Our service crews shift and level machine tools in customers' halls, often alone and in tight corners.
We need a hydraulic toe jack that one person can carry to the job and work by hand.

1. Volume: 3,000 a year.
2. Load: 5 t on its top, or 2.5 t anywhere on its toe, without tipping and without taking a lasting set.
3. Access: the machines leave a gap 22 mm high and 160 mm wide between their feet. Whatever goes under the machine must fit that gap.
4. Toe contact: a flat face at least 30 mm deep and 55 mm wide.
5. Travel: at least 100 mm in one lift. The top may stand at most 260 mm above the floor when down.
6. Effort: at most 450 N at the hand with 5 t on top, and at most 55 strokes for 100 mm of lift.
7. Tight spots: it must pump from straight behind and from 90 degrees to either side, with at least 75 mm under the grip for the knuckles.
8. Control: it holds the load between strokes, lowers it gradually as the user chooses, and comes down by itself when empty.
9. Overload: it must refuse to lift more than 125% of its rated load, on the top and on the toe.
10. Life: 3,000 full lifts at 5 t.
11. Service: seals must be replaceable with ordinary workshop tools.
12. Mass: at most 10 kg with handle and oil.
13. Surroundings: indoor floors with oil and metal grit.
14. Cost: at most 140 euros to make, with any tooling paid back within the first year.

## Design

**1. The toe's leverage sizes the jack**

The loads are 49 kN on the top and 24.5 kN on the toe. I make the toe 36 mm long. It starts 51.2 mm from the ram's axis, so its middle is 69.2 mm out and its tip 87.2 mm.
- Load at the middle: 24.5 kN × 69.2 mm = 1.70 kN·m.
- Load at the tip: 24.5 kN × 87.2 mm = 2.14 kN·m.

This couple, more than the lift, sizes the base, claw and guides.

**2. Both toe and base must pass a 22 mm gap**

A toe lying on top of a base plate would share the height. With 1 mm between them, that leaves 11 mm of base and 10 mm of toe. A load at the tip bends a 140 × 11 mm plate to 24.5 kN × 55.7 mm / 2,823 mm³ = 483 MPa, and S355 plate yields at 345–355 MPa. At 1.5 times the load, 725 MPa, even 690 MPa steel would yield.

So the base is a fork and the toe drops between its legs. Toe and legs both top out at 19 mm. The slot is 70 mm wide for a 65 mm toe, with a 35 mm leg on each side. Loaded evenly, the legs see 924 N·m / 4,212 mm³ = 219 MPa with the load at the toe's middle, and 324 MPa with it at the tip. At 1.5 times the load that becomes 486 MPa, so the base is cut from 690 MPa steel. They end 88 mm from the ram, beyond the toe, so the jack can't tip forwards.

**3. Keeping the claw upright**

If the ram alone guided the claw, its 27.9 mm section would bend to 1.70 kN·m / 2,132 mm³ = 795 MPa. A load at the tip would give about 1,000 MPa, roughly the yield at 38 HRC. Nothing would stop the claw turning either.

A bent 3 mm rail of 700 MPa steel, 50 mm wide, therefore stands on the base against the reservoir. The claw's heel leans on it, and two 6 mm cheeks straddle it with 0.7 mm play a side. The claw is welded from 450 HB wear plate with a 19 mm upright. With a 14 mm one I estimate 665 MPa at the toe's root with the load at the tip, and 998 MPa at 1.5 times that load, against 690 MPa in the weld metal. The thicker upright also shortens the load's arm to its middle from 48 to 45.5 mm, so the root sees 665 MPa × 45.5 / 48 × (14 / 19)² = 342 MPa, and 513 MPa at 1.5 times the load.

The ram's side force goes into a bronze guide ring at its foot and a 38.7 mm long bronze top nut. The nut's head sits in the reservoir's shoulder, which carries the force down through the shell.

**4. A 32 mm bore, between seal and tank**

A 32 mm bore needs 49,000 N / 804 mm² = 61 MPa.
- A 28 mm bore needs 80 MPa, above the 70 MPa of a stock piston cup.
- A 36 mm bore in a 43 mm cylinder sweeps 102 cm³ in 100 mm, but leaves only 79 cm³ of oil room in the same shell.

The cylinder is 42CrMo4, 39 mm outside, with about 312 MPa of hoop stress at its bore. It screws into the base on an O-ring, so no weld holds oil pressure.

**5. Oil for the whole lift**

The ring-shaped room between cylinder and shell is the reservoir. With a 57 × 2.5 mm shell it holds 929 mm² × 117 mm = 108.7 cm³ up to the filler hole. The 115 mm stroke uses 92.5 cm³.

**6. Plunger size: effort against strokes**

The handle socket pivots on a link and presses the plunger 20.5 mm from that pivot. An 11 mm plunger carries 95 mm² × 61 MPa = 5.8 kN, which makes 119 N·m, or 340 N with the hand 0.35 m out. Friction brings my estimate to 365–395 N. The plunger travels 18.5 mm and lifts the ram 2.2 mm a stroke.

A 10 mm plunger needs 55 strokes for 100 mm by volume alone, which leaves nothing for oil that slips back as the valves close. A 12 mm one takes the upper estimate to 470 N.

Link and socket hang on a collar that turns round the pump barrel. The handle is cranked 15 degrees, which keeps it 90 mm off the floor at the bottom of the stroke.

**7. Holding, lowering and refusing**

Two 6 mm check balls handle suction and delivery. A third ball under a fine-threaded screw releases the load. A 4 mm ball on a 1.8 mm hole opens at 67 MPa against about 170 N of spring, and a shim sets it. All sit in straight drillings from the base's edges. Two extension springs pull the empty claw down.

**8. Cut plate and turned bar, because of the cost limit**

A forged base and claw would need dies before the first sale, and would still need all the drilling and threading. At 3,000 a year I use profile-cut plate, stock tube and turned bar, joined by welding.

**Making**
- Base: 25 mm S690QL, profile cut, faced to 19 mm round two bosses, drilled from its edges, tapped.
- Shell: sawn tube. Shoulder: turned, its neck bored after welding. Rail: S700MC, cut and bent.
- Claw: cut wear plate, welded with preheat, slide face milled afterwards.
- Ram and plunger: 42CrMo4, turned, hardened, ground; the ram is chromed against grit.
- Cylinder: quenched and tempered bar, turned, slotted at the rim and honed.
- Barrel, nut, rings and valve screws: turned.
- Socket: 3 mm 42CrMo4, cut, folded, drilled in line, hardened. Link, collar and lugs: cut plate. Saddle: sawn bar. Handle: bent C45 tube.
- Pins, rivets, spring studs, overload seat and ball carrier: turned. Springs: coiled.
- Bought: cup, O-rings, backup ring, copper gasket, circlip, balls, set screws, claw screw, shim, split pins, spring pin, filler plug.

**Assembly**
1. Weld shell, shoulder, rail and lugs to the preheated base. Bore the neck, wash out, coin the ball seats, paint.
2. Fit valves and gallery plugs.
3. Screw in the cylinder. Insert the ram with its seal stack, then the top nut.
4. Fit gasket, barrel, collar and retaining ring.
5. Insert the plunger. Rivet link and saddle into the socket, then pin it to plunger and collar.
6. Fill, bleed and plug. Check the overload pressure on a gauge.
7. Lower the welded claw over the rail, screw it to the ram, hook on the springs.

**Check against the brief**
1. Volume: met; every process suits 3,000 a year.
2. Load: no tipping, met. No lasting set, missed to the letter: in S355 the fork's inside corners and the rail's feet would yield locally on first toe loading, with an estimated set of 0.01 mm. Base and rail are of stronger steel, but the peaks at these places have still to be recalculated for it, at the load and at 1.5 times the load. At the rated load, whole sections stay below yield by calculation; the toe's root must be tested. At 1.5 times its load, which hand-worked lifting gear must stand, that root sees 513 MPa and evenly loaded legs 486 MPa, against 690 MPa. Missed with the load at the toe's corner, 32.5 mm off centre: the nearer leg takes 85 / 105 = 81% of it and sees 2 × 0.81 × 486 = 787 MPa. The legs must be thicker; 21 mm still passes the gap and gives 787 × (19 / 21)² = 644 MPa. The toe's root has to be recalculated for that corner too.
3. Access: met, 19 mm high and 140 mm wide.
4. Toe contact: met, 33 × 62 mm inside the rounded edges, with two 0.8 mm deep grip grooves across it.
5. Travel: met, 115 mm of lift and 230 mm closed.
6. Effort: 365–395 N estimated, to be tested. Strokes: met, 46 for 100 mm.
7. Tight spots: met. At 90 degrees the handle clears the shell by 68 − 28.5 − 10 = 29.5 mm, and knuckle room is 90 mm. Straight behind is tighter: about 5 mm to the shell at the top of the stroke.
8. Control: holding and lowering to be tested. Empty return to be tested: springs and claw weight give about 122 N at the bottom, against 95–115 N of estimated seal drag.
9. Overload: met on the top, at 110%. Missed on the toe: the same pressure would lift 53.9 kN there, 220% of its rating. A valve set for the toe would halve the top's rating, so the load on the toe itself must open a second one before 125%, in a way still to be worked out. Oil pressure can't tell it, as guide friction at full lift can use up the 7.6 MPa between the toe's 24,500 N / 804 mm² = 30.5 MPa and 125% of it; nor can the heel's push, as 5 t on the head's front edge, 40 mm from the ram's axis, tilts the claw with 1.96 kN·m, more than 2.5 t at the toe's middle.
10. Life: to be tested. In 2 mm sheet the socket's rounded nose would limit it to an estimated 3,900 lifts, falling to 1,300 if its bore is 0.3 mm oversize. I want 9,000 lifts at the widest bore, because a fatigue estimate can be out threefold. The 3 mm sheet has 1.5² = 2.25 times the section in bending. If life rises with only the third power of that, it reaches 1,300 × 11.4 = 14,800 lifts. The rest is reserve, as a stiffer sheet hugs the handle less.
11. Service: met by calculation. With a plain rim, the O-ring under the cylinder's foot would need a special driver in the cylinder's top thread. The rim therefore has two slots, 15 mm wide and 9 mm deep, for a 40 × 15 mm flat bar of tempered 42CrMo4, filed to 36 mm wide to pass the neck and turned with a spanner. I allow 300 N·m to free the thread from its thread lock, twice the tightening torque. That presses each slot with 300 N·m / 33.8 mm = 8.9 kN on 18.6 mm², or 477 MPa, and the bar's edges as hard. An S355 bar would yield there; the tempered steel of cylinder and bar yields at 650 MPa or more. The others can be reached with spanners, hex keys and pliers: the top nut unscrews and the lever's two pins pull out.
12. Mass: about 9.7 kg estimated with handle and oil, to be weighed.
13. Surroundings: to be tested. The claw's slide face is bare steel and needs regreasing.
14. Cost: not costed. Stock plate, tube and bar without dies serve it, but parts, labour and fixtures have to be priced before the 140 euros or the tooling's payback in the first year can be called met.

Two more weak spots need first samples. The return springs' hooks reach their static limit at full lift, so they are coiled from high-grade wire, EN 10270-1 DH. Forcing the handle up against its stop can bend the socket's crown; the hand force that does so has to be worked out, and the crown stiffened if a user can reach it.

To the buyer: the model that follows doesn't have the second overload valve under 9 or the thicker legs under 2 yet. It can't be released without them, nor before the peaks and the toe's root under 2 are recalculated, because an overloaded toe could drop a machine.

design.py (build123d, millimetres) builds the pieces and their assembly, and ends with product, the parts list, where each made piece names the folder of its shop programs. Its other words: bodies: what moves as one, the first standing still; joins: how the copies of a body hold; joints: a tree, each at 0 in the pose drawn; holds_by: the pair that keeps a setting, or hand, or load; stops: copies that meet at the end of a range; loops: pins that close a linkage; springs: their two ends; order: each copy with the way it comes from, and how far; show: about six seconds of the product at work; comes_out: pulls right out; beside: lies by the product; carries: the load of its use; yearly: how many are made in a year; spec: the ratings, loads, sizes and flows of such a product. Part 1 of 2:

FILE: design.py
"""Hydraulic toe jack: 5 t on the head, 2.5 t on the toe, 115 mm stroke."""

from math import acos, asin, cos, degrees, radians, sin, sqrt, tan

from build123d import *


HEIGHT, STROKE = 230, 115
EDGE = 0.5  # usual chamfer
POINT = tan(radians(31))  # rise of a 118 degree drill point

# Base; x runs from the toe to the pump, and the ram stands at x = 0
PLATE_T, BASE_T, BASE_W, BASE_END_W = 25, 19, 140, 60  # faced down to the toe's height round two bosses
BASE_TIP, BASE_KNEE, BASE_END = -88, -10, 85
BASE_R, BASE_END_R, BASE_EDGE = 8, 4, 1.5
FORK_W, FORK_R = 70, 6
PUMP_X, BOSS_D, BLEND = 68, 30, 4
SHELL_D, SHELL_T, SHELL_Z = 57, 2.5, BASE_T + BLEND  # the wall leaves oil over the suction hole at full stroke
REGISTER_D = SHELL_D - 2 * SHELL_T - 0.3  # centres the shell and backs its butt weld
FLOOR_Z, PUMP_FLOOR, PUMP_M, FINE = 14.5, 13.5, 22, 1  # under cylinder and barrel; the pitch of all fine threads
RUN_OUT, RUN_OUT_OVER = 2, 0.3  # groove behind an inside thread: width, over the major diameter
LUG_T, LUG_H, LUG_HOLE_Z = 6, 30, 17
LUG_W, LUG_R, LUG_HOLE = 16, 4, 6.5

# Oil ways, none deeper than 14 diameters; their crossings are deburred thermally before welding
OIL_Z, GALLERY_Z, RELEASE_Z = 9, 7.5, 10
DELIVERY_X, OVERLOAD_X, RELEASE_X = 65, 48, 8
DELIVERY_Y, OVERLOAD_Y, RELEASE_Y = -35.5, 42.5, 59.5  # spot faces
SUCTION_Y, FEED_Y = 15, -3  # from the rear: the tank's gallery, and the one from pump to overload valve
PRESSURE_R, PRESSURE_ANGLE = 86.5, -15  # mouth of the gallery from delivery valve to cylinder
SPOT_D, PLUG_SPOT_D, GLAND_D, GLAND_L = 14, 11, 12, 4.5
VALVE_M, OVERLOAD_M, SEAT_M, PLUG_M, PLUG_PITCH = 8, 10, 6, 8, 1.25
GALLERY_D, WELL_D, TANK_R, FLOOR_R = 5.6, 2.5, 22.4, 14
CHECK_BALL, OVERLOAD_BALL, RELEASE_BALL, PLUG_BALL, PLUG_L = 6, 4, 6, 6.5, 8
CHECK_LIFT, OVERLOAD_LIFT, RELEASE_LIFT = 1, 0.8, 1.5
OPENED = 360 * RELEASE_LIFT / FINE
CORE_D, OVERLOAD_CORE, OVERLOAD_DEPTH = VALVE_M - FINE, OVERLOAD_M - FINE, 34
CHECK_STEPS, CHECK_SEAT, CHECK_TAP = [(GLAND_D, GLAND_L), (CORE_D, 23)], 5, (VALVE_M, FINE, 16)
RELEASE_STEPS, RELEASE_SEAT = [(GLAND_D, 10), (CORE_D, 39.5)], 4.5
PLUG_STEPS, PLUG_TAP = [(6.8, 13)], (PLUG_M, PLUG_PITCH, 11)
OUTWARD = Vector(1, 0).rotate(Axis.Z, PRESSURE_ANGLE)
INLET, OUTLET = tuple(OUTWARD * FLOOR_R)[:2], (RELEASE_X, sqrt(FLOOR_R**2 - RELEASE_X**2))
DRAW, RETURN = (sqrt(TANK_R**2 - SUCTION_Y**2), SUCTION_Y), (RELEASE_X, sqrt(TANK_R**2 - RELEASE_X**2))
WELLS = [(DRAW, PLATE_T), (RETURN, PLATE_T), (INLET, FLOOR_Z), (OUTLET, FLOOR_Z), ((DELIVERY_X, 0), PUMP_FLOOR)]  # place, top; drilled down to the oil ways
SUCTION = Plane((BASE_END, SUCTION_Y, OIL_Z), x_dir=(0, 1, 0), z_dir=(1, 0, 0))
DELIVERY = Plane((DELIVERY_X, DELIVERY_Y, OIL_Z), x_dir=(1, 0, 0), z_dir=(0, -1, 0))
OVERLOAD = Plane((OVERLOAD_X, OVERLOAD_Y, OIL_Z), x_dir=(-1, 0, 0), z_dir=(0, 1, 0))
RELEASE = Plane((RELEASE_X, RELEASE_Y, RELEASE_Z), x_dir=(-1, 0, 0), z_dir=(0, 1, 0))
FEED = Plane((BASE_END, FEED_Y, GALLERY_Z), x_dir=(0, 1, 0), z_dir=(1, 0, 0))
PRESSURE = Plane(OUTWARD * PRESSURE_R + (0, 0, GALLERY_Z), x_dir=OUTWARD.rotate(Axis.Z, 90), z_dir=OUTWARD)
PORTS = [  # mouth, spot face, drills (diameter, depth), taps (size, pitch, depth)
    (DELIVERY, SPOT_D, [*CHECK_STEPS, (CHECK_SEAT, SUCTION_Y - DELIVERY_Y)], [CHECK_TAP]),
    (OVERLOAD, SPOT_D, [(GLAND_D, GLAND_L), (OVERLOAD_CORE, OVERLOAD_DEPTH), (SEAT_M - FINE, OVERLOAD_Y - FEED_Y)], [(OVERLOAD_M, FINE, 15), (SEAT_M, FINE, 43)]),
    (RELEASE, SPOT_D, [*RELEASE_STEPS, (RELEASE_SEAT, RELEASE_Y - OUTLET[1])], [(VALVE_M, FINE, 25)]),
    (SUCTION, 0, [*CHECK_STEPS, (CHECK_SEAT, BASE_END - DRAW[0] - 1)], [CHECK_TAP]),
    (FEED, 0, [*PLUG_STEPS, (GALLERY_D, BASE_END - OVERLOAD_X + 1)], [PLUG_TAP]),
    (PRESSURE, PLUG_SPOT_D, [*PLUG_STEPS, (GALLERY_D, PRESSURE_R - FLOOR_R - 1)], [PLUG_TAP]),
]

# Valve parts
SCREW_D, SCREW_L, OVERLOAD_SCREW_L = GLAND_D - 0.08, 14.5, 13
SEAL_FLOOR, SEAL_W, SEAL_LAND, RELIEF_W, RELIEF = 9.6, 2, 1, 1.5, 1.5  # groove for O-ring 9.5 x 1.5; thread relief: width, under the major diameter
KEY_AF, KEY_DEPTH, KEY_PILOT, PIP_D = 5, 3, 4, 2.8
SEAT_HEAD, SEAT_HEAD_L, SEAT_L, SEAT_KEY, SEAT_FLOOR, OVERLOAD_SEAT = 8, 4, 11, 2, 2.6, 1.8  # a flat floor, so that the ball shuts on the hole's edge
CARRIER_D, CARRIER_T, CARRIER_CUP, CARRIER_STEM = 8, 1.5, 3.2, 3.8
SHIM_D, SHIM_BORE, SHIM_T = 8, 4, 0.5  # DIN 988
RELEASE_OUT, RELEASE_GLAND, RELEASE_THREAD, RELEASE_NOSE = 16, 8.5, 22.5, 5.5
STEM_D, STEM_Z = 9, 2  # slim, so that the handle turns it while held clear of the floor
RELEASE_ENGAGED = RELEASE_THREAD - RELEASE_STEPS[0][1] - (GLAND_D - CORE_D) / 2 * POINT
CROSS_PIN_D, CROSS_PIN_L, CROSS_PIN_Z = 4, 18, 11
CHECK_WIRE, CHECK_COIL, OVERLOAD_WIRE, OVERLOAD_COIL = 0.3, 3.9, 1.6, 8

# Shell and rail
SHOULDER_Z, SHOULDER_H, SHOULDER_ANGLE, SHOULDER_R, NECK_D, SHOULDER_LAND = 168, 22, 35, 22, 40, 1
SHELL_L = SHOULDER_Z - SHELL_Z
SHOULDER_KNEE = SHOULDER_H - ((SHELL_D - NECK_D) / 2 - SHOULDER_LAND) / tan(radians(SHOULDER_ANGLE))
SHOULDER_SKIRT, SHOULDER_NECK = 2, 9  # between these heights its inside is a cone
LEAD, LEAD_ANGLE = 0.5, 15  # lead-in for a seal: a side, degrees
LEAD_SLOPE = tan(radians(LEAD_ANGLE))
FILLER_Z, FILLER_D, FILLER_HEAD, FILLER_H = 146, 8, 13, 4.5
RAIL_W, RAIL_H, RAIL_T, RAIL_R, RAIL_L = 50, 13, 3, 5, 150
ARCH_W, ARCH_H, FOOT_H = 32, 11, 8.3  # it stands on its two bends, clear of the shell's weld
FORK_END = -SHELL_D / 2 - RAIL_T

# Ram and its seal stack
BORE, RAM_D, RAM_PLAY, SPIGOT_D, SPIGOT_PLAY, PISTON_PLAY, RING_BREAK = 32, 28, 0.1, 22, 0.04, 0.08, 0.3
CLIP_Z, CLIP_FLOOR, CLIP_SLOT, CLIP_T = 2, 21, 1.3, 1.2  # DIN 471, 22 x 1.2
GUIDE_L, GUIDE_HOLE, CUP_H, CUP_ROOM, PISTON_L = 12, 2, 7, 7.5, 6
PISTON_Z = CLIP_Z + CLIP_SLOT + GUIDE_L + CUP_ROOM
SPIGOT_L = PISTON_Z + PISTON_L
RAM_M, RAM_PITCH, RAM_TAP, RAM_DRILL = 8, 1.25, 16, (6.8, 20)

# Cylinder and top nut
NECK_Z, NECK_PLAY, NUT_Z, NUT_M, NUT_THREAD, NUT_TAP = 197, 0.1, 178, 35, 8.5, 10
CYLINDER_D, CYLINDER_L, FOOT_THREAD = 39, NUT_Z - FLOOR_Z, 13
FOOT_SEAL_D, FOOT_SEAL_H = 35.4, 1.2  # recess for O-ring 32 x 1.5
NUT_H, NUT_SKIRT = NECK_Z - NUT_Z, CYLINDER_L - SPIGOT_L - STROKE
NUT_SEAL, RAM_SEAL, GREASE = (36.8, 2, 2.65), (31, 15, 2.15), (29.4, -12, 4)  # grooves: floor, from z, width; O-rings 36 x 2 and 28 x 1.8
BYPASS_D, BYPASS_Z = 0.5, PISTON_Z - CUP_H + STROKE  # so fine that the cup rides over it; its edge is blended in honing
VENT_D, VENT_Z, BYPASS_SINK = 1.5, SPIGOT_L + STROKE - 2, 1.5
HOOK_D, HOOK_DEPTH = 3, 2  # for a hook spanner
RIM_SLOT_W, RIM_SLOT_H = 15, 9  # for a flat bar that unscrews the cylinder

# Claw
CLAW_Z, UPRIGHT_T, CHEEK_T, RAIL_PLAY = 1, 19, 6, 0.7
SLIDE_STOCK, SLIDE_L, SLIDE_R, HEEL_R = 1, 195, 20, 4  # the upright's slide face, bare and greased
CLAW_BACK, CLAW_W = FORK_END - RAIL_PLAY - UPRIGHT_T, RAIL_W + 2 * RAIL_PLAY
HEAD_END, HEAD_T, HEAD_R, HEAD_END_R = 28, 20, 11, 3  # the large radius starts the load face 40 mm from the ram's axis
HEAD_Z = HEIGHT - HEAD_T
PAD_END, PAD_H = 16, 1.5  # the load face ends just past the ram's edge, so that a load can hardly prise the claw off it
SEAT_D, SEAT_DEPTH, HEAD_HOLE, HEAD_SINK, SINK_BELOW = RAM_D + 0.1, 3, 9, 18.5, 0.3  # for ISO 10642 M8
RAM_L = HEAD_Z + SEAT_DEPTH - FLOOR_Z
TOE_L, TOE_W, TOE_T, TOE_R, TOE_EDGE = 36, 65, 18, 3, 1.5
GROOVE_DEPTH, TOE_GROOVES = 0.8, (-30, -21)  # vees, from the toe's root
HEAD_GROOVES = (-12, 0, 12)
CHEEK_TOP, CHEEK_END, CHEEK_TAIL = HEIGHT - 3, HEAD_END - 4, CLAW_BACK + UPRIGHT_T - 1.5  # the tail clears the fork's corners while the heel bears
CHEEK_OUTLINE = [  # x, z, corner radius
    (CLAW_BACK, CLAW_Z, 1), (CHEEK_TAIL, CLAW_Z, HEEL_R), (CHEEK_TAIL, BASE_T + 4, 3), (-24, 31, 8),
    (-19, 183, 14), (7, 194.5, 15), (16, 206.5, 8), (CHEEK_END, 209, 3), (CHEEK_END, CHEEK_TOP, 2), (CLAW_BACK, CHEEK_TOP, HEAD_R - 1),
]

# Return springs
SPRING_X, SPRING_Y, SPRING_D, SPRING_WIRE = -22, 43, 19, 2.3
STUD_Z, STUD_D, STUD_NECK, STUD_GROOVE, STUD_HEAD, STUD_SPIGOT, STUD_PLAY = 208, 11, 8, 3, 3, 5, 0.3
STUD_REACH = SPRING_Y - CLAW_W / 2 - CHEEK_T
STUD_L = STUD_REACH + STUD_GROOVE / 2 + STUD_HEAD
LOOP_R = (SPRING_D - SPRING_WIRE) / 2
SPRING_Z = BASE_T + LUG_HOLE_Z + LUG_HOLE / 2 + sqrt((LOOP_R - SPRING_WIRE / 2) ** 2 - (LUG_T / 2) ** 2) - LOOP_R
SPRING_L = STUD_Z + (STUD_NECK + SPRING_WIRE) / 2 - SPRING_Z

# Pump
GASKET_D, GASKET_BORE, GASKET_T, BARREL_NOSE = 20, 14.2, 1.5, 1.5  # DIN 7603, on the port's floor
FLANGE_Z, FLANGE_D, FLANGE_T, BARREL_D, BARREL_L = PLATE_T + 1, 30, 11, 18.8, 48
BARREL_SPIGOT, JOURNAL_D, JOURNAL_PLAY, COLLAR_PLAY, RING_M = FLANGE_Z - PUMP_FLOOR - GASKET_T, 22, 0.08, 0.2, 20
PUMP_TAP_Z = PUMP_FLOOR + 1.5 * FINE
FLATS = 27  # for the spanner that tightens the barrel on its gasket
COLLAR_D, COLLAR_T, COLLAR_BLEND, EAR_W, EAR_REACH, EAR_END, EAR_R = 31, 15, 6, 21.5, 29.5, 6, 1.5
JOURNAL_TOP = FLANGE_T + COLLAR_T + COLLAR_PLAY
RING_D, RING_T, RING_EDGE = 28, 7, 1
THREAD_TOP, THREAD_LEAD = JOURNAL_TOP + RING_T + 0.5, (RING_M - BARREL_D) / 2
PLUNGER_D, PLUNGER_PLAY = 11, 0.04
EYE_D, EYE_W, EYE_UNDER = 21, 11, 7  # the plunger's head, three pin diameters across; its shoulder lies so far under the pin
UNDERCUT_D, CENTRE_D = 10.4, 3  # run-out for the grinding wheel; 60 degree centre hole
PLUNGER_FLOOR, PLUNGER_LAND, PLUNGER_GROOVE, BACKUP_T = 7.8, 3, 4, 1.2  # for O-ring 7.5 x 2 and its backup ring

# Lever
LINK_L, LINK_W, LINK_T, LINK_PLAY, SLOT_R, SLOT_WEB = 48, 15, 10, 0.6, 2, 2
PIN_D, RIVET_D, TIE_D, PIN_PLAY, SPLIT_D, PIN_FLOAT, PIN_TAIL = 7, 8, 6, 0.2, 1.6, 0.6, 3  # split pins ISO 1234
TIE_HOLE = TIE_D + 0.1  # the rivet fills it as it is set, and clamps the saddle
PLUNGER_PIN_HEAD, LINK_PIN_HEAD = (14, 3), (11, 2)
LEVER, DROOP = 20.5, 13  # between the socket's pivots; its slope with the plunger down
SOCKET_T, SOCKET_BORE, SOCKET_GAP, SOCKET_AXIS = 3, 20.5, 11.6, 24.5
SOCKET_W = SOCKET_GAP + 2 * SOCKET_T
WAIST_ANGLE, WAIST_R = 35, 4
SOCKET_NOSE, SOCKET_END, TIE = -28, 33, (26.5, 4.5)
NOSE_CUT, NOSE_R, NOSE_FROM, NOSE_TO = -8, 8, 138, 62  # the tube's top is cut back on a slope, rounded into the edge that the handle bears on; degrees from its crown
SOCKET_HEM = [(SOCKET_NOSE, -8, 6), (6, -8, 10), (18, 0.5, 5), (23, -3, 5), (SOCKET_END, -3, 1.5)]  # u, v, corner radius
SOCKET_HOLES = [(RIVET_D + PIN_PLAY, -LEVER, 0), (PIN_D + PIN_PLAY, 0, 0), (TIE_HOLE, *TIE)]
RIVET_HEAD, TIE_HEAD, RIVET_HEAD_T = 13, 10, 2
HANDLE_D, HANDLE_T, HANDLE_L, NOTCH_W, NOTCH_L, HANDLE_AT = 20, 3.5, 400, 4.5, 7, (-35, 90)
CRANK, CRANK_AT, CRANK_R = 15, 50, 80  # bent up, so that the grip is level and 90 mm off the floor at the stroke's end
GRIP_L = HANDLE_L - CRANK_AT - radians(CRANK) * CRANK_R
FLAT_AT, FLAT_L, FLAT_R = 8.5, 46, 3  # the flat lies on the saddle: it keys the handle upright, and its end is the depth stop
SADDLE_W, SADDLE_H = 10, 16  # flat bar
SADDLE_HOLE_Y = TIE[1] - (SOCKET_AXIS - FLAT_AT - (SOCKET_BORE - HANDLE_D) / 2 - SADDLE_H / 2)

EAR_PIN = (PUMP_X - EAR_REACH, 0, FLANGE_Z + FLANGE_T + COLLAR_T / 2)
LINK_LEAN = degrees(asin((EAR_REACH - LEVER * cos(radians(DROOP))) / LINK_L))
LINK_PIN = (PUMP_X - LEVER * cos(radians(DROOP)), 0, EAR_PIN[2] + LINK_L * cos(radians(LINK_LEAN)))
PLUNGER_PIN = (PUMP_X, 0, LINK_PIN[2] - LEVER * sin(radians(DROOP)))
PLUNGER_EYE = PLUNGER_PIN[2] - PUMP_FLOOR
SWING = DROOP + degrees(acos((LINK_W + PLUNGER_D - PLUNGER_PLAY) / 2 / LEVER))  # until the link's head meets the plunger
SWIVEL = 153.3  # until the socket meets the shell
WAIST_FLAT = ((SOCKET_BORE + SOCKET_T) / 2 * cos(radians(WAIST_ANGLE)) - (WAIST_R + SOCKET_T / 2) * (1 - cos(radians(WAIST_ANGLE))) - (SOCKET_GAP + SOCKET_T) / 2) / sin(radians(WAIST_ANGLE))
WAIST_Z = SOCKET_AXIS - (SOCKET_BORE / 2 + SOCKET_T + WAIST_R) * sin(radians(WAIST_ANGLE)) - WAIST_FLAT * cos(radians(WAIST_ANGLE))


def ball_depth(steps, seat, ball):
    """From a port's mouth to the centre of a ball that sits on the edge of its seat."""
    d, depth = steps[-1]
    return depth + (d - seat) / 2 * POINT - sqrt(ball**2 - seat**2) / 2


CHECK_BALL_AT = ball_depth(CHECK_STEPS, CHECK_SEAT, CHECK_BALL)
RELEASE_BALL_AT = ball_depth(RELEASE_STEPS, RELEASE_SEAT, RELEASE_BALL)
PLUG_BALL_AT = ball_depth(PLUG_STEPS, GALLERY_D, PLUG_BALL)
SEAT_AT = OVERLOAD_DEPTH + (OVERLOAD_CORE - SEAT_HEAD) / 2 * POINT - SEAT_HEAD_L
OVERLOAD_BALL_AT = ball_depth([(OVERLOAD_SEAT, SEAT_AT + SEAT_FLOOR)], OVERLOAD_SEAT, OVERLOAD_BALL)
CARRIER_AT = OVERLOAD_BALL_AT - OVERLOAD_BALL / sqrt(2) + CARRIER_CUP / 2
PIP_END, NOSE_END = CHECK_BALL_AT - CHECK_BALL / 2 - CHECK_LIFT, RELEASE_BALL_AT - RELEASE_BALL / 2
CHECK_SPRING_L = CHECK_BALL_AT - sqrt(CHECK_BALL**2 - (CHECK_COIL - 2 * CHECK_WIRE) ** 2) / 2 - SCREW_L
OVERLOAD_SPRING_L = CARRIER_AT - CARRIER_T - SHIM_T - OVERLOAD_SCREW_L
CARRIER_L = CARRIER_AT - OVERLOAD_SCREW_L - OVERLOAD_LIFT
CUT = Mode.SUBTRACT


def rod(d, z0, z1, mode=Mode.ADD):
    with Locations((0, 0, (z0 + z1) / 2)):
        Cylinder(d / 2, abs(z1 - z0), mode=mode)


def groove(d, floor, z0, z1):
    rod(d, z0, z1, CUT)
    rod(floor, z0, z1)


def drill(d, depth, z=0):
    """A blind hole with its point, down from z."""
    rod(d, z, z - depth, CUT)
    with Locations((0, 0, z - depth - d / 4 * POINT)):
        Cone(0, d / 2, d / 2 * POINT, mode=CUT)


def lead_in(d, side, z):
    """A cone down from z into the bore d."""
    with Locations((0, 0, z)):
        Cone(d / 2, d / 2 + side, side / LEAD_SLOPE, align=(Align.CENTER, Align.CENTER, Align.MAX), mode=CUT)


def hook_hole(d, z):
    with Locations(Location((0, d / 2, z), (-90, 0, 0))):
        drill(HOOK_D, HOOK_DEPTH)


def cross_hole(d, x, z):
    with Locations(Location((x, 0, z), (90, 0, 0))):
        Cylinder(d / 2, BASE_W, mode=CUT)


def rims(*circles):
    """The round edges at (diameter, z)."""
    return [e for e in edges().filter_by(GeomType.CIRCLE) for d, z in circles if abs(2 * e.radius - d) < 1e-3 and (e.arc_center - Vector(0, 0, z)).length < 1e-3]


def outline(corners):
    """A face from (x, y, corner radius)."""
    with BuildSketch() as face:
        Polygon(*[c[:2] for c in corners], align=None)
        for x, y, r in corners:
            if r:
                fillet(face.vertices().sort_by_distance((x, y, 0))[0], r)
    return face.sketch


def key_socket(across, depth):
    with BuildSketch() as hexagon:
        RegularPolygon(across / 2, 6, major_radius=False)
    extrude(hexagon.sketch, -depth, mode=CUT)

def vees(xs, z):
    with Locations(*[Location((x, 0, z), (0, 45, 0)) for x in xs]):
        Box(GROOVE_DEPTH * sqrt(2), BASE_W, GROOVE_DEPTH * sqrt(2), mode=CUT)


def ring(outside, inside, length, edge=0):
    with BuildPart() as part:
        rod(outside, 0, length)
        rod(inside, 0, length, CUT)
        if edge:
            chamfer(part.edges().filter_by(GeomType.CIRCLE), edge)
    return part.part


# ---------------------------------------------------------------- body
def base_outline():
    side = [(FORK_END, FORK_W / 2, FORK_R), (BASE_TIP, FORK_W / 2, BASE_R), (BASE_TIP, BASE_W / 2, BASE_R), (BASE_KNEE, BASE_W / 2, 20), (BASE_END, BASE_END_W / 2, BASE_END_R)]
    return outline([(x, -y, r) for x, y, r in side] + side[::-1])


def blend(d):
    """The foot of a boss."""
    with BuildPart() as foot:
        with BuildSketch(Plane.XZ):
            Rectangle(d / 2 + BLEND, BLEND, align=Align.MIN)
            with Locations((d / 2 + BLEND, BLEND)):
                Circle(BLEND, mode=CUT)
        revolve(axis=Axis.Z)
    return foot.part

def make_base():
    with BuildPart() as base:
        extrude(base_outline(), BASE_T)
        fillet(base.edges().group_by(Axis.Z)[-1], BASE_EDGE)
        over_top = Solid.extrude(base.faces().sort_by(Axis.Z)[-1], (0, 0, PLATE_T))
        for x, d, top in ((0, SHELL_D, REGISTER_D), (PUMP_X, BOSS_D, BOSS_D)):
            add(Pos(x, 0, BASE_T) * blend(d) & over_top)
            with Locations((x, 0)):
                rod(top, SHELL_Z, PLATE_T)
        rod(CYLINDER_D, FLOOR_Z, PLATE_T, CUT)
        rod(CYLINDER_D + RUN_OUT_OVER, FLOOR_Z, FLOOR_Z + RUN_OUT, CUT)
        with Locations((PUMP_X, 0)):
            rod(PUMP_M, PUMP_TAP_Z, PLATE_T, CUT)
            rod(PUMP_M - FINE, PUMP_FLOOR, PLATE_T, CUT)
        for place, top in WELLS:
            with Locations(place):
                drill(WELL_D, top - OIL_Z, top)
        for mouth, spot, drills, taps in PORTS:
            with Locations(mouth):
                if spot:
                    rod(spot, 0, BASE_T, CUT)
                for size, _, depth in taps:
                    rod(size, 0, -depth, CUT)
                for d, depth in drills:
                    drill(d, depth)
        with Locations(SUCTION, DELIVERY, OVERLOAD, RELEASE):  # lead-ins for the O-rings
            Cone(GLAND_D / 2, GLAND_D / 2 + EDGE, EDGE, align=(Align.CENTER, Align.CENTER, Align.MAX), mode=CUT)
    return base.part


def make_cylinder():
    throat = CYLINDER_L - NUT_TAP - RUN_OUT
    with BuildPart() as cylinder:
        add(ring(CYLINDER_D, BORE, CYLINDER_L))
        chamfer(rims((CYLINDER_D, 0), (CYLINDER_D, CYLINDER_L)), EDGE)
        rod(FOOT_SEAL_D, 0, FOOT_SEAL_H, CUT)
        rod(NUT_M, throat, CYLINDER_L, CUT)
        rod(NUT_M + RUN_OUT_OVER, throat, throat + RUN_OUT, CUT)
        lead_in(BORE, (NUT_M - FINE - BORE) / 2, throat)
        with Locations((0, 0, CYLINDER_L)):
            Box(2 * CYLINDER_D, RIM_SLOT_W, 2 * RIM_SLOT_H, mode=CUT)
        for d, depth, z in ((VENT_D, CYLINDER_D / 2, VENT_Z), (VENT_D, BYPASS_SINK, BYPASS_Z), (BYPASS_D, CYLINDER_D / 2, BYPASS_Z)):
            with Locations(Location((0, CYLINDER_D / 2, z), (-90, 0, 0))):
                drill(d, depth)
    return cylinder.part


def make_top_nut():
    """The ram's upper bearing, with its seal at the top; the shoulder takes the side force from its head."""
    d, skirt = NECK_D - NECK_PLAY, BORE - PISTON_PLAY
    with BuildPart() as nut:
        rod(d, 0, NUT_H)
        rod(NUT_M, -NUT_THREAD, 0)
        rod(skirt, -NUT_SKIRT, 0)
        chamfer(rims((d, 0), (d, NUT_H), (NUT_M, -NUT_THREAD)), EDGE)
        groove(NUT_M, NUT_M - RELIEF, -RELIEF_W, 0)
        floor, z, width = NUT_SEAL
        groove(d, floor, z, z + width)
        rod(RAM_D, -NUT_SKIRT, NUT_H, CUT)
        chamfer(rims((skirt, -NUT_SKIRT), (RAM_D, -NUT_SKIRT), (RAM_D, NUT_H)), RING_BREAK)
        for floor, z, width in (RAM_SEAL, GREASE):
            rod(floor, z, z + width, CUT)
        hook_hole(d, NUT_H - HOOK_D - EDGE)
    return nut.part


def make_shell():  # stock tube; its shoulder is a piece of its own, welded on and dressed flush
    with BuildPart() as shell:
        add(ring(SHELL_D, SHELL_D - 2 * SHELL_T, SHELL_L))
        with Locations(Location((SHELL_D / 2, 0, FILLER_Z - SHELL_Z), (0, 90, 0))):
            Cylinder(FILLER_D / 2, 4 * SHELL_T, mode=CUT)
    return shell.part


def make_shoulder():
    """It carries the top nut against the toe load's side force."""
    neck, inner, outer = NECK_D / 2, SHELL_D / 2 - SHELL_T, SHELL_D / 2
    with BuildPart() as shoulder:
        with BuildSketch(Plane.XZ):
            add(outline([(inner, 0, 0), (outer, 0, 0), (outer, SHOULDER_KNEE, SHOULDER_R), (neck + SHOULDER_LAND, SHOULDER_H, 0),
                         (neck, SHOULDER_H, 0), (neck, SHOULDER_NECK, 0), (inner, SHOULDER_SKIRT, 0)]))
        revolve(axis=Axis.Z)
        lead_in(NECK_D, LEAD, SHOULDER_H)
    return shoulder.part


def make_rail():
    half, inner = RAIL_W / 2, RAIL_W / 2 - RAIL_T
    side = [(half, 0, RAIL_R + RAIL_T), (half, RAIL_H, 0), (inner, RAIL_H, 0), (inner, RAIL_T, RAIL_R)]
    on_base = (Align.CENTER, Align.MIN, Align.MIN)
    with BuildPart() as rail:
        extrude(outline(side + [(-x, y, r) for x, y, r in side[::-1]]), RAIL_L)
        Box(ARCH_W, RAIL_H, ARCH_H, align=on_base, mode=CUT)
        with Locations((0, FOOT_H)):
            Box(RAIL_W, RAIL_H, ARCH_H, align=on_base, mode=CUT)
    return rail.part


def make_spring_lug():
    with BuildPart() as lug:
        extrude(outline([(-LUG_W / 2, 0, 0), (LUG_W / 2, 0, 0), (LUG_W / 2, LUG_H, LUG_R), (-LUG_W / 2, LUG_H, LUG_R)]), LUG_T)
        with Locations((0, LUG_HOLE_Z)):
            rod(LUG_HOLE, 0, LUG_T, CUT)
    return lug.part


# ---------------------------------------------------------------- ram and claw
def make_ram():
    d, spigot = RAM_D - RAM_PLAY, SPIGOT_D - SPIGOT_PLAY
    with BuildPart() as ram:
        rod(spigot, 0, SPIGOT_L)
        rod(d, SPIGOT_L, RAM_L)
        chamfer(rims((spigot, 0), (d, SPIGOT_L)), EDGE)
        chamfer(rims((d, RAM_L)), 2 * EDGE)
        groove(spigot, CLIP_FLOOR, CLIP_Z, CLIP_Z + CLIP_SLOT)
        drill(*RAM_DRILL, RAM_L)
        rod(RAM_M, RAM_L - RAM_TAP, RAM_L, CUT)
    return ram.part


def make_piston_ring():  # square where it backs the cup
    with BuildPart() as piston:
        add(ring(BORE - PISTON_PLAY, SPIGOT_D, PISTON_L))
        chamfer(piston.edges().group_by(Axis.Z)[-1], RING_BREAK)
    return piston.part


def make_guide_ring():  # the ram's lower bearing, under the cup; two holes pass the oil
    with BuildPart() as guide:
        add(ring(BORE - PISTON_PLAY, SPIGOT_D, GUIDE_L, RING_BREAK))
        with PolarLocations((BORE + SPIGOT_D) / 4, 2):
            rod(GUIDE_HOLE, 0, GUIDE_L, CUT)
    return guide.part


def make_head():
    with BuildPart() as head:
        with BuildSketch(Plane.XZ):
            add(outline([(CLAW_BACK, 0, 0), (HEAD_END, 0, HEAD_END_R), (HEAD_END, HEAD_T - PAD_H, HEAD_END_R), (PAD_END, HEAD_T - PAD_H, 0), (PAD_END, HEAD_T, 0), (CLAW_BACK, HEAD_T, HEAD_R)]))
        extrude(amount=CLAW_W / 2, both=True)
        vees(HEAD_GROOVES, HEAD_T)
        rod(SEAT_D, 0, SEAT_DEPTH, CUT)
        with Locations((0, 0, HEAD_T)):
            CounterSinkHole(HEAD_HOLE / 2, HEAD_SINK / 2, counter_sink_angle=90)
    return head.part


def make_upright():
    with BuildPart() as upright:
        Box(CLAW_W, HEAD_Z - CLAW_Z, UPRIGHT_T + SLIDE_STOCK, align=(Align.CENTER, Align.MIN, Align.MIN))
        with BuildSketch(Plane.XY.offset(UPRIGHT_T)):
            RectangleRounded(CLAW_W, 2 * SLIDE_L, SLIDE_R)
        extrude(amount=SLIDE_STOCK, mode=CUT)
        fillet(upright.edges().group_by(Axis.Y)[0].sort_by(Axis.Z)[-1], HEEL_R)
    return upright.part


def toe_outline():
    return outline([(x, y * TOE_W / 2, TOE_R) for x, y in ((-TOE_L, -1), (0, -1), (0, 1), (-TOE_L, 1))])


def make_toe():
    with BuildPart() as toe:
        extrude(toe_outline(), TOE_T)
        fillet(toe.edges().group_by(Axis.Z)[-1], TOE_EDGE)
        vees(TOE_GROOVES, TOE_T)
    return toe.part


def make_cheek():
    with BuildPart() as cheek:
        extrude(outline(CHEEK_OUTLINE), CHEEK_T)
        with Locations((SPRING_X, STUD_Z)):
            rod(STUD_NECK + STUD_PLAY, 0, CHEEK_T, CUT)
    return cheek.part


def make_stud():
    with BuildPart() as stud:
        rod(STUD_NECK, -STUD_SPIGOT, 0)
        rod(STUD_D, 0, STUD_L)
        chamfer(rims((STUD_D, STUD_L)), EDGE)
        groove(STUD_D, STUD_NECK, STUD_REACH - STUD_GROOVE / 2, STUD_REACH + STUD_GROOVE / 2)
    return stud.part


def make_return_spring():
    """The room that its coils and end loops take."""
    return ring(SPRING_D, SPRING_D - 2 * SPRING_WIRE, SPRING_L)


# ---------------------------------------------------------------- pump
def make_barrel():
    with BuildPart() as barrel:
        rod(RING_M, 0, THREAD_TOP)
        chamfer(rims((RING_M, THREAD_TOP)), THREAD_LEAD)
        rod(PUMP_M, BARREL_NOSE - BARREL_SPIGOT, 0)
        chamfer(rims((PUMP_M, BARREL_NOSE - BARREL_SPIGOT)), RELIEF / 2)
        rod(PUMP_M - RELIEF, -BARREL_SPIGOT, 0)
        rod(FLANGE_D, 0, FLANGE_T)
        rod(JOURNAL_D - JOURNAL_PLAY, FLANGE_T, JOURNAL_TOP)
        rod(BARREL_D, 0, BARREL_L)
        chamfer(rims((FLANGE_D, 0), (FLANGE_D, FLANGE_T), (BARREL_D, BARREL_L)), EDGE)
        groove(PUMP_M, PUMP_M - RELIEF, -RELIEF_W, 0)
        groove(RING_M, RING_M - RELIEF, JOURNAL_TOP, JOURNAL_TOP + RELIEF_W)
        rod(PLUNGER_D, -BARREL_SPIGOT, BARREL_L, CUT)
        lead_in(PLUNGER_D, LEAD, BARREL_L)
        chamfer(rims((PLUNGER_D, -BARREL_SPIGOT)), EDGE)
        Box(FLATS, 2 * FLANGE_D, 2 * BARREL_L, mode=Mode.INTERSECT)
    return barrel.part


def collar_outline():
    with BuildSketch() as face:
        Circle(COLLAR_D / 2)
        Rectangle(EAR_REACH + EAR_END, EAR_W, align=(Align.MAX, Align.CENTER))
        fillet(face.vertices().group_by(Axis.X)[1], COLLAR_BLEND)
        fillet(face.vertices().group_by(Axis.X)[0], EAR_R)
        with Locations((-COLLAR_D / 2 - SLOT_WEB, 0)):
            RectangleRounded(EAR_REACH, LINK_T + LINK_PLAY, SLOT_R, align=(Align.MAX, Align.CENTER), mode=CUT)
    return face.sketch


def make_collar():
    with BuildPart() as collar:
        extrude(collar_outline(), COLLAR_T)
        rod(JOURNAL_D, 0, COLLAR_T, CUT)
        cross_hole(PIN_D + PIN_PLAY, -EAR_REACH, COLLAR_T / 2)
    return collar.part


def make_retaining_ring():
    with BuildPart() as nut:
        add(ring(RING_D, RING_M, RING_T))
        chamfer(rims((RING_D, RING_T)), RING_EDGE)
        hook_hole(RING_D, (RING_T - RING_EDGE) / 2)
    return nut.part


def make_plunger():  # its head, a ball with two flats, lies between the socket's cheeks
    d, shoulder = PLUNGER_D - PLUNGER_PLAY, PLUNGER_EYE - EYE_UNDER
    with BuildPart() as plunger:
        with Locations((0, 0, PLUNGER_EYE)):
            Sphere(EYE_D / 2)
            Box(2 * EYE_D, EYE_W, 2 * EYE_D, mode=Mode.INTERSECT)
        split(bisect_by=Plane.XY.offset(shoulder))
        rod(d, 0, shoulder)
        chamfer(rims((d, 0)), 2 * EDGE)
        groove(d, UNDERCUT_D, shoulder - RELIEF_W, shoulder)
        groove(d, PLUNGER_FLOOR, PLUNGER_LAND, PLUNGER_LAND + PLUNGER_GROOVE)
        Cone(CENTRE_D / 2, 0, CENTRE_D / 2 / tan(radians(30)), align=(Align.CENTER, Align.CENTER, Align.MIN), mode=CUT)
        cross_hole(PIN_D + PIN_PLAY, 0, PLUNGER_EYE)
    return plunger.part


def link_outline():
    with BuildSketch() as face, Locations((0, LINK_L / 2)):
        SlotCenterToCenter(LINK_L, LINK_W, rotation=90)
    return face.sketch


def make_link():
    with BuildPart() as link:
        extrude(link_outline(), LINK_T)
        rod(PIN_D + PIN_PLAY, 0, LINK_T, CUT)
        with Locations((0, LINK_L)):
            rod(RIVET_D + PIN_PLAY, 0, LINK_T, CUT)
    return link.part


def make_socket():
    """One sheet, folded to a tube with two cheeks; the plunger's pin is at the origin."""
    wrap, nose = 90 + WAIST_ANGLE, Plane((SOCKET_NOSE, 0, SOCKET_AXIS), x_dir=(0, 0, 1), z_dir=(1, 0, 0))
    with BuildSketch() as wedge:
        with BuildLine():
            Polyline(*[Vector(r, 0).rotate(Axis.Z, a) for r, a in ((8, NOSE_TO - 80), (18, NOSE_TO - 80), (18, NOSE_TO), (8, NOSE_TO))], close=True)
        make_face()
    slope = Solid.extrude_linear_with_rotation(wedge.face().rotate(Axis.Z, NOSE_FROM - NOSE_TO), (0, 0, 0), (0, 0, NOSE_CUT - SOCKET_NOSE), NOSE_TO - NOSE_FROM)
    with BuildPart() as socket:
        with BuildSketch(Plane.YZ.offset(SOCKET_NOSE)):
            with BuildLine():
                tube = CenterArc((0, SOCKET_AXIS), (SOCKET_BORE + SOCKET_T) / 2, 90, -wrap)
                flat = PolarLine(tube @ 1, WAIST_FLAT, -wrap)
                waist = JernArc(flat @ 1, flat % 1, WAIST_R + SOCKET_T / 2, WAIST_ANGLE)
                PolarLine(waist @ 1, SOCKET_AXIS, -90)
                mirror(about=Plane.YZ)
                offset(amount=SOCKET_T / 2)
            make_face()
        extrude(amount=SOCKET_END - SOCKET_NOSE)
        with BuildSketch(Plane.XZ):
            add(outline([*SOCKET_HEM, (SOCKET_END, 2 * SOCKET_AXIS, 0), (SOCKET_NOSE, 2 * SOCKET_AXIS, 0)]))
        extrude(amount=SOCKET_BORE, both=True, mode=Mode.INTERSECT)
        for cut in (slope, Solid.extrude(wedge.face(), (0, 0, NOSE_CUT - SOCKET_NOSE))):
            add([nose * cut, (nose * cut).mirror(Plane.XZ)], mode=CUT)
        fillet(socket.edges().filter_by_position(Axis.X, NOSE_CUT - EDGE, NOSE_CUT + EDGE).filter_by(lambda e: abs(e.length - SOCKET_T) < 1e-3), NOSE_R)
        for d, u, v in SOCKET_HOLES:
            cross_hole(d, u, v)
    return socket.part


def make_rivet(d, head, upset=True):
    """Flat-headed; as set, or the blank with its plain tail."""
    with BuildPart() as rivet:
        rod(head, 0, RIVET_HEAD_T)
        if upset:
            rod(d, -SOCKET_W, 0)
            rod(1.5 * d, -SOCKET_W - RIVET_HEAD_T, -SOCKET_W)
        else:
            rod(d, -SOCKET_W - 1.5**2 * RIVET_HEAD_T, 0)
    return rivet.part


def make_link_rivet(upset=True):
    return make_rivet(RIVET_D, RIVET_HEAD, upset)


def make_tie_rivet(upset=True):
    return make_rivet(TIE_D, TIE_HEAD, upset)


def split_at(grip):
    """From under a pin's head to its split pin."""
    return grip + PIN_FLOAT + SPLIT_D / 2


def make_pin(grip, head, high):
    length = split_at(grip) + PIN_TAIL
    with BuildPart() as pin:
        rod(PIN_D, -length, 0)
        rod(head, 0, high)
        chamfer(rims((PIN_D, -length), (head, high)), EDGE)
        cross_hole(SPLIT_D, 0, -split_at(grip))
    return pin.part


def make_plunger_pin():
    return make_pin(SOCKET_W, *PLUNGER_PIN_HEAD)


def make_link_pin():
    return make_pin(EAR_W, *LINK_PIN_HEAD)

def make_saddle():  # keeps the socket's cheeks apart, and the handle bears on it
    with BuildPart() as saddle:
        Box(SADDLE_W, SADDLE_H, SOCKET_GAP, align=(Align.CENTER, Align.CENTER, Align.MIN))
        with Locations((0, SADDLE_HOLE_Y)):
            rod(TIE_HOLE, 0, SOCKET_GAP, CUT)
    return saddle.part


def handle_path():
    with BuildLine(Plane.XZ) as path:
        spigot = Line((0, 0), (0, CRANK_AT))
        crank = JernArc(spigot @ 1, spigot % 1, CRANK_R, -CRANK)
        Line(crank @ 1, crank @ 1 + crank % 1 * GRIP_L)
    return path.wire()

def make_handle():  # its flat is at the origin, and the notch for the release screw at the grip
    path = handle_path()
    with BuildPart() as handle:
        with BuildSketch():
            Circle(HANDLE_D / 2)
            Circle(HANDLE_D / 2 - HANDLE_T, mode=CUT)
        sweep(path=path)
        with BuildSketch(Plane.XZ), Locations((-FLAT_AT, 0)):
            RectangleRounded(HANDLE_D, 2 * FLAT_L, FLAT_R, align=(Align.MAX, Align.CENTER))
        extrude(amount=HANDLE_D, both=True, mode=CUT)
        with Locations(Location(path @ 1, (0, CRANK, 0))):
            Box(2 * HANDLE_D, NOTCH_W, 2 * NOTCH_L, mode=CUT)
    return handle.part


# ---------------------------------------------------------------- valves
def cone_end(m, gland, head=SCREW_D):
    """Where a valve screw's seating cone meets its thread's diameter."""
    return -gland - (head - m) / 2 * POINT


def screw_body(m, top, gland, length, head=SCREW_D):
    """A head over a cone, a relief and a fine thread; z = 0 is the port's mouth."""
    neck = cone_end(m, gland, head)
    rod(m, -length, 0)
    rod(head, -gland, top)
    chamfer(rims((head, top), (m, -length)), EDGE)
    with Locations((0, 0, (neck - gland) / 2)):
        Cone(m / 2, head / 2, -gland - neck)
    groove(m, m - RELIEF, neck - RELIEF_W, neck)


def seal_groove(gland):
    groove(SCREW_D, SEAL_FLOOR, SEAL_LAND - gland, SEAL_LAND + SEAL_W - gland)


def make_socket_screw(m, length, pip=0):
    with BuildPart() as screw:
        screw_body(m, 0, GLAND_L, length)
        seal_groove(GLAND_L)
        if pip:
            rod(PIP_D, -pip, -length)
        drill(KEY_AF, KEY_PILOT)
        key_socket(KEY_AF, KEY_DEPTH)
    return screw.part


def make_check_screw():
    """Its pip guides the spring and limits the ball's lift."""
    return make_socket_screw(VALVE_M, SCREW_L, PIP_END)


def make_overload_screw():  # tight on its cone, so that no key can raise the setting
    return make_socket_screw(OVERLOAD_M, OVERLOAD_SCREW_L)


def make_overload_seat():  # the ball lies in its key socket
    with BuildPart() as seat:
        screw_body(SEAT_M, 0, SEAT_HEAD_L, SEAT_L, SEAT_HEAD)
        rod(KEY_AF, 0, -SEAT_FLOOR, CUT)
        key_socket(KEY_AF, SEAT_KEY)
        rod(OVERLOAD_SEAT, 0, -SEAT_L, CUT)
    return seat.part


def make_release_screw():
    with BuildPart() as screw:
        screw_body(VALVE_M, STEM_Z, RELEASE_GLAND, RELEASE_THREAD)
        seal_groove(RELEASE_GLAND)
        rod(STEM_D, STEM_Z, RELEASE_OUT)
        chamfer(rims((STEM_D, RELEASE_OUT)), EDGE)
        rod(RELEASE_NOSE, -NOSE_END, -RELEASE_THREAD)
        cross_hole(CROSS_PIN_D, 0, CROSS_PIN_Z)
    return screw.part


def make_ball_carrier():
    with BuildPart() as carrier:
        rod(CARRIER_D, 0, CARRIER_T)
        rod(CARRIER_STEM, CARRIER_T, CARRIER_L)
        Cone(CARRIER_CUP / 2, 0, CARRIER_CUP / 2, align=(Align.CENTER, Align.CENTER, Align.MIN), mode=CUT)
    return carrier.part


def make_check_spring():
    return ring(CHECK_COIL, CHECK_COIL - 2 * CHECK_WIRE, CHECK_SPRING_L)


def make_overload_spring():
    return ring(OVERLOAD_COIL, OVERLOAD_COIL - 2 * OVERLOAD_WIRE, OVERLOAD_SPRING_L)


# ---------------------------------------------------------------- bought parts
def make_ball(d):
    return Sphere(d / 2)


def make_o_ring(bore, cord):
    return Torus((bore + cord) / 2, cord / 2)


def make_cup():
    """U-cup with its heel on z = 0 and its lips down."""
    r, w = SPIGOT_D / 2, (BORE - SPIGOT_D) / 2
    side = [(0.07, 0), (0.05, 0.4), (0, 0.82), (0.12, 1), (0.3, 1)]
    with BuildPart() as cup:
        with BuildSketch(Plane.XZ):
            Polygon(*[(r + x * w, -z * CUP_H) for x, z in [*side, (0.5, 0.55), *[(1 - x, z) for x, z in side[::-1]]]], align=None)
        revolve(axis=Axis.Z)
    return cup.part


def make_circlip():
    with BuildPart() as clip:
        with BuildSketch():
            with Locations((0, 0.5)):
                Circle(CLIP_FLOOR / 2 + 2.3)
            with Locations((0, -CLIP_FLOOR / 2 - 1)):
                RectangleRounded(11.6, 5, 1.5)
                with GridLocations(7.6, 0, 2, 1), Locations((0, -0.7)):
                    Circle(1, mode=CUT)
                Rectangle(3.6, 8, mode=CUT)
            Circle(CLIP_FLOOR / 2, mode=CUT)
        extrude(amount=CLIP_T)
    return clip.part


def make_filler_plug():
    """Domed head outside the shell, bead inside; the hole squeezes its shank by a tenth."""
    shank, wall = FILLER_D / 2 / 0.9, SHELL_T + 0.5
    with BuildPart() as plug:
        with BuildSketch(Plane.XZ):
            with BuildLine():
                Polyline((FILLER_HEAD / 2, 0), (shank, 0), (shank, -wall), (shank + 0.6, -wall - 0.5), (FILLER_D / 2 - 1, -6.5), (0, -6.5), (0, FILLER_H))
                TangentArc((0, FILLER_H), (FILLER_HEAD / 2, 0), tangent=(1, 0))
            make_face()
        revolve(axis=Axis.Z)
    return plug.part


def make_split_pin(d, pin, tail):
    """Opened; its legs run along y through a pin on the z axis, and its eye is at +y."""
    with BuildPart() as split:
        with BuildSketch(Plane.XZ.offset(-pin / 2 - d / 2)):
            Circle(d / 2)
        extrude(amount=pin + d)
        with Locations((0, pin / 2 + 1.1 * d)):
            Torus(0.75 * d, d / 4)
        for side in (-1, 1):
            with BuildSketch(Plane((0, -pin / 2 - d / 4, 0), z_dir=(side, -0.6, 0))):
                Circle(0.3 * d)
            extrude(amount=tail)
    return split.part


def make_slit_ring(outside, inside, length):
    with BuildPart() as slit:
        add(ring(outside, inside, length))
        Box(0.5, outside, 2 * length, align=(Align.CENTER, Align.MAX, Align.CENTER), mode=CUT)
    return slit.part


def make_set_screw():
    with BuildPart() as screw:
        rod(PLUG_M, -PLUG_L, 0)
        chamfer(rims((PLUG_M, -PLUG_L)), 0.6)
        key_socket(4, 3.1)
    return screw.part


def make_claw_screw():
    with BuildPart() as screw:
        Cone(RAM_M / 2, 8.96, 4.96, align=(Align.CENTER, Align.CENTER, Align.MAX))
        rod(RAM_M, -30, 0)
        chamfer(rims((RAM_M, -30)), 0.8)
        key_socket(5, 3.5)
    return screw.part


def inside(mouth, depth):
    return mouth.location * Pos(0, 0, -depth)


FACING = Rot(90, 0, 0)  # z toward the near side
PUMP, RAM = Pos(PUMP_X, 0, FLANGE_Z), Pos(0, 0, FLOOR_Z)
SOCKET = Pos(PLUNGER_PIN) * Rot(0, DROOP, 0)
NEAR_CHEEK = SOCKET * Pos(0, -SOCKET_W / 2, 0)
PINS = [(NEAR_CHEEK * FACING, SOCKET_W), (Pos(EAR_PIN) * FACING * Pos(0, 0, EAR_W / 2) * Rot(0, 0, 90), EAR_W)]
SEAL_AT = SEAL_LAND + SEAL_W / 2
CHECKS, GALLERIES = (SUCTION, DELIVERY), (FEED, PRESSURE)

if __name__ == "__main__":
    lug, cheek, stud, spring = make_spring_lug(), make_cheek(), make_stud(), make_return_spring()
    check_screw, check_spring, valve_seal, set_screw = make_check_screw(), make_check_spring(), make_o_ring(9.5, 1.5), make_set_screw()
    split_pin = make_split_pin(1.35, PIN_D, 5)
    assembly = Compound(children=[
        make_base(),  # Base-1
        RAM * make_cylinder(),  # Cylinder-1
        RAM * Pos(0, 0, FOOT_SEAL_H / 2) * make_o_ring(32, 1.5),  # Cylinder O-ring-1
        Pos(0, 0, SHELL_Z) * make_shell(),  # Shell-1
        Pos(0, 0, SHOULDER_Z) * make_shoulder(),  # Shoulder-1
        Pos(FORK_END, 0, BASE_T) * Rot(0, 0, -90) * make_rail(),  # Guide rail-1
        *[Pos(SPRING_X - LUG_T / 2, s * SPRING_Y, BASE_T) * Plane.YZ.location * lug for s in (-1, 1)],  # Spring lug
        Pos(SHELL_D / 2, 0, FILLER_Z) * Rot(0, 90, 0) * make_filler_plug(),  # Filler plug-1
        RAM * make_ram(),  # Ram-1
        RAM * Pos(0, 0, PISTON_Z) * make_piston_ring(),  # Piston ring-1
        RAM * Pos(0, 0, PISTON_Z) * make_cup(),  # Cup seal-1
        RAM * Pos(0, 0, CLIP_Z + CLIP_SLOT) * make_guide_ring(),  # Guide ring-1
        RAM * Pos(0, 0, CLIP_Z) * make_circlip(),  # Circlip-1
        Pos(0, 0, NUT_Z) * make_top_nut(),  # Top nut-1
        Pos(0, 0, NUT_Z + NUT_SEAL[1] + NUT_SEAL[2] / 2) * make_o_ring((NUT_SEAL[0] + NECK_D) / 2 - 2, 2),  # Nut O-ring-1
        Pos(0, 0, NUT_Z + RAM_SEAL[1] + RAM_SEAL[2] / 2) * make_o_ring((RAM_SEAL[0] + RAM_D - RAM_PLAY) / 2 - 1.8, 1.8),  # Neck O-ring-1
        Pos(0, 0, HEAD_Z) * make_head(),  # Head-1
        Pos(CLAW_BACK, 0, CLAW_Z) * Plane.YZ.location * make_upright(),  # Upright-1
        Pos(CLAW_BACK, 0, CLAW_Z) * make_toe(),  # Toe-1
        *[Pos(0, y, 0) * FACING * cheek for y in (-CLAW_W / 2, CLAW_W / 2 + CHEEK_T)],  # Cheek
        *[Pos(SPRING_X, s * (CLAW_W / 2 + CHEEK_T), STUD_Z) * Rot(-90 * s, 0, 0) * stud for s in (-1, 1)],  # Spring stud
        Pos(0, 0, HEIGHT - SINK_BELOW) * make_claw_screw(),  # Claw screw-1
        *[Pos(SPRING_X, s * SPRING_Y, SPRING_Z) * Rot(0, 0, 180) * spring for s in (-1, 1)],  # Return spring
        Pos(PUMP_X, 0, PUMP_FLOOR) * ring(GASKET_D, GASKET_BORE, GASKET_T),  # Pump gasket-1
        PUMP * make_barrel(),  # Pump barrel-1
        PUMP * Pos(0, 0, FLANGE_T) * make_collar(),  # Swivel collar-1
        PUMP * Pos(0, 0, JOURNAL_TOP) * make_retaining_ring(),  # Retaining ring-1
        Pos(PUMP_X, 0, PUMP_FLOOR) * make_plunger(),  # Plunger-1
        Pos(PUMP_X, 0, PUMP_FLOOR + PLUNGER_LAND + (PLUNGER_GROOVE - BACKUP_T) / 2) * make_o_ring(7.5, 2),  # Plunger O-ring-1
        Pos(PUMP_X, 0, PUMP_FLOOR + PLUNGER_LAND + PLUNGER_GROOVE - BACKUP_T) * make_slit_ring(PLUNGER_D, PLUNGER_FLOOR, BACKUP_T),  # Backup ring-1
        SOCKET * make_socket(),  # Handle socket-1
        Pos(EAR_PIN) * Rot(0, LINK_LEAN, 0) * Pos(0, LINK_T / 2, 0) * FACING * make_link(),  # Link-1
        NEAR_CHEEK * Pos(-LEVER, 0, 0) * FACING * make_link_rivet(),  # Link rivet-1
        NEAR_CHEEK * Pos(TIE[0], 0, TIE[1]) * FACING * make_tie_rivet(),  # Tie rivet-1
        SOCKET * Pos(TIE[0], SOCKET_GAP / 2, TIE[1] - SADDLE_HOLE_Y) * FACING * make_saddle(),  # Saddle-1
        PINS[0][0] * make_plunger_pin(),  # Plunger pin-1
        PINS[1][0] * make_link_pin(),  # Link pin-1
        *[place * Pos(0, 0, -split_at(grip)) * split_pin for place, grip in PINS],  # Split pin
        *[inside(p, CHECK_BALL_AT) * make_ball(CHECK_BALL) for p in CHECKS],  # Check ball
        *[inside(p, SCREW_L + CHECK_SPRING_L) * check_spring for p in CHECKS],  # Check spring
        *[inside(p, 0) * check_screw for p in CHECKS],  # Check screw
        inside(OVERLOAD, SEAT_AT) * make_overload_seat(),  # Overload seat-1
        inside(OVERLOAD, OVERLOAD_BALL_AT) * make_ball(OVERLOAD_BALL),  # Overload ball-1
        inside(OVERLOAD, CARRIER_AT) * make_ball_carrier(),  # Ball carrier-1
        inside(OVERLOAD, CARRIER_AT - CARRIER_T) * ring(SHIM_D, SHIM_BORE, SHIM_T),  # Overload shim-1
        inside(OVERLOAD, CARRIER_AT - CARRIER_T - SHIM_T) * make_overload_spring(),  # Overload spring-1
        inside(OVERLOAD, 0) * make_overload_screw(),  # Overload screw-1
        inside(RELEASE, RELEASE_BALL_AT) * make_ball(RELEASE_BALL),  # Release ball-1
        inside(RELEASE, 0) * make_release_screw(),  # Release screw-1
        inside(RELEASE, -CROSS_PIN_Z) * FACING * Pos(0, 0, -CROSS_PIN_L / 2) * make_slit_ring(CROSS_PIN_D, CROSS_PIN_D - 1.6, CROSS_PIN_L),  # Cross pin-1
        *[inside(p, gland - SEAL_AT) * valve_seal for p, gland in ((SUCTION, GLAND_L), (DELIVERY, GLAND_L), (OVERLOAD, GLAND_L), (RELEASE, RELEASE_GLAND))],  # Valve O-ring
        *[inside(p, PLUG_BALL_AT) * make_ball(PLUG_BALL) for p in GALLERIES],  # Gallery ball
        *[inside(p, PLUG_BALL_AT - PLUG_BALL / 2 - PLUG_L) * set_screw for p in GALLERIES],  # Gallery screw
        Pos(*HANDLE_AT, HANDLE_D / 2) * Rot(-90, 0, 0) * Rot(0, -CRANK, 0) * make_handle(),  # Handle-1
    ])
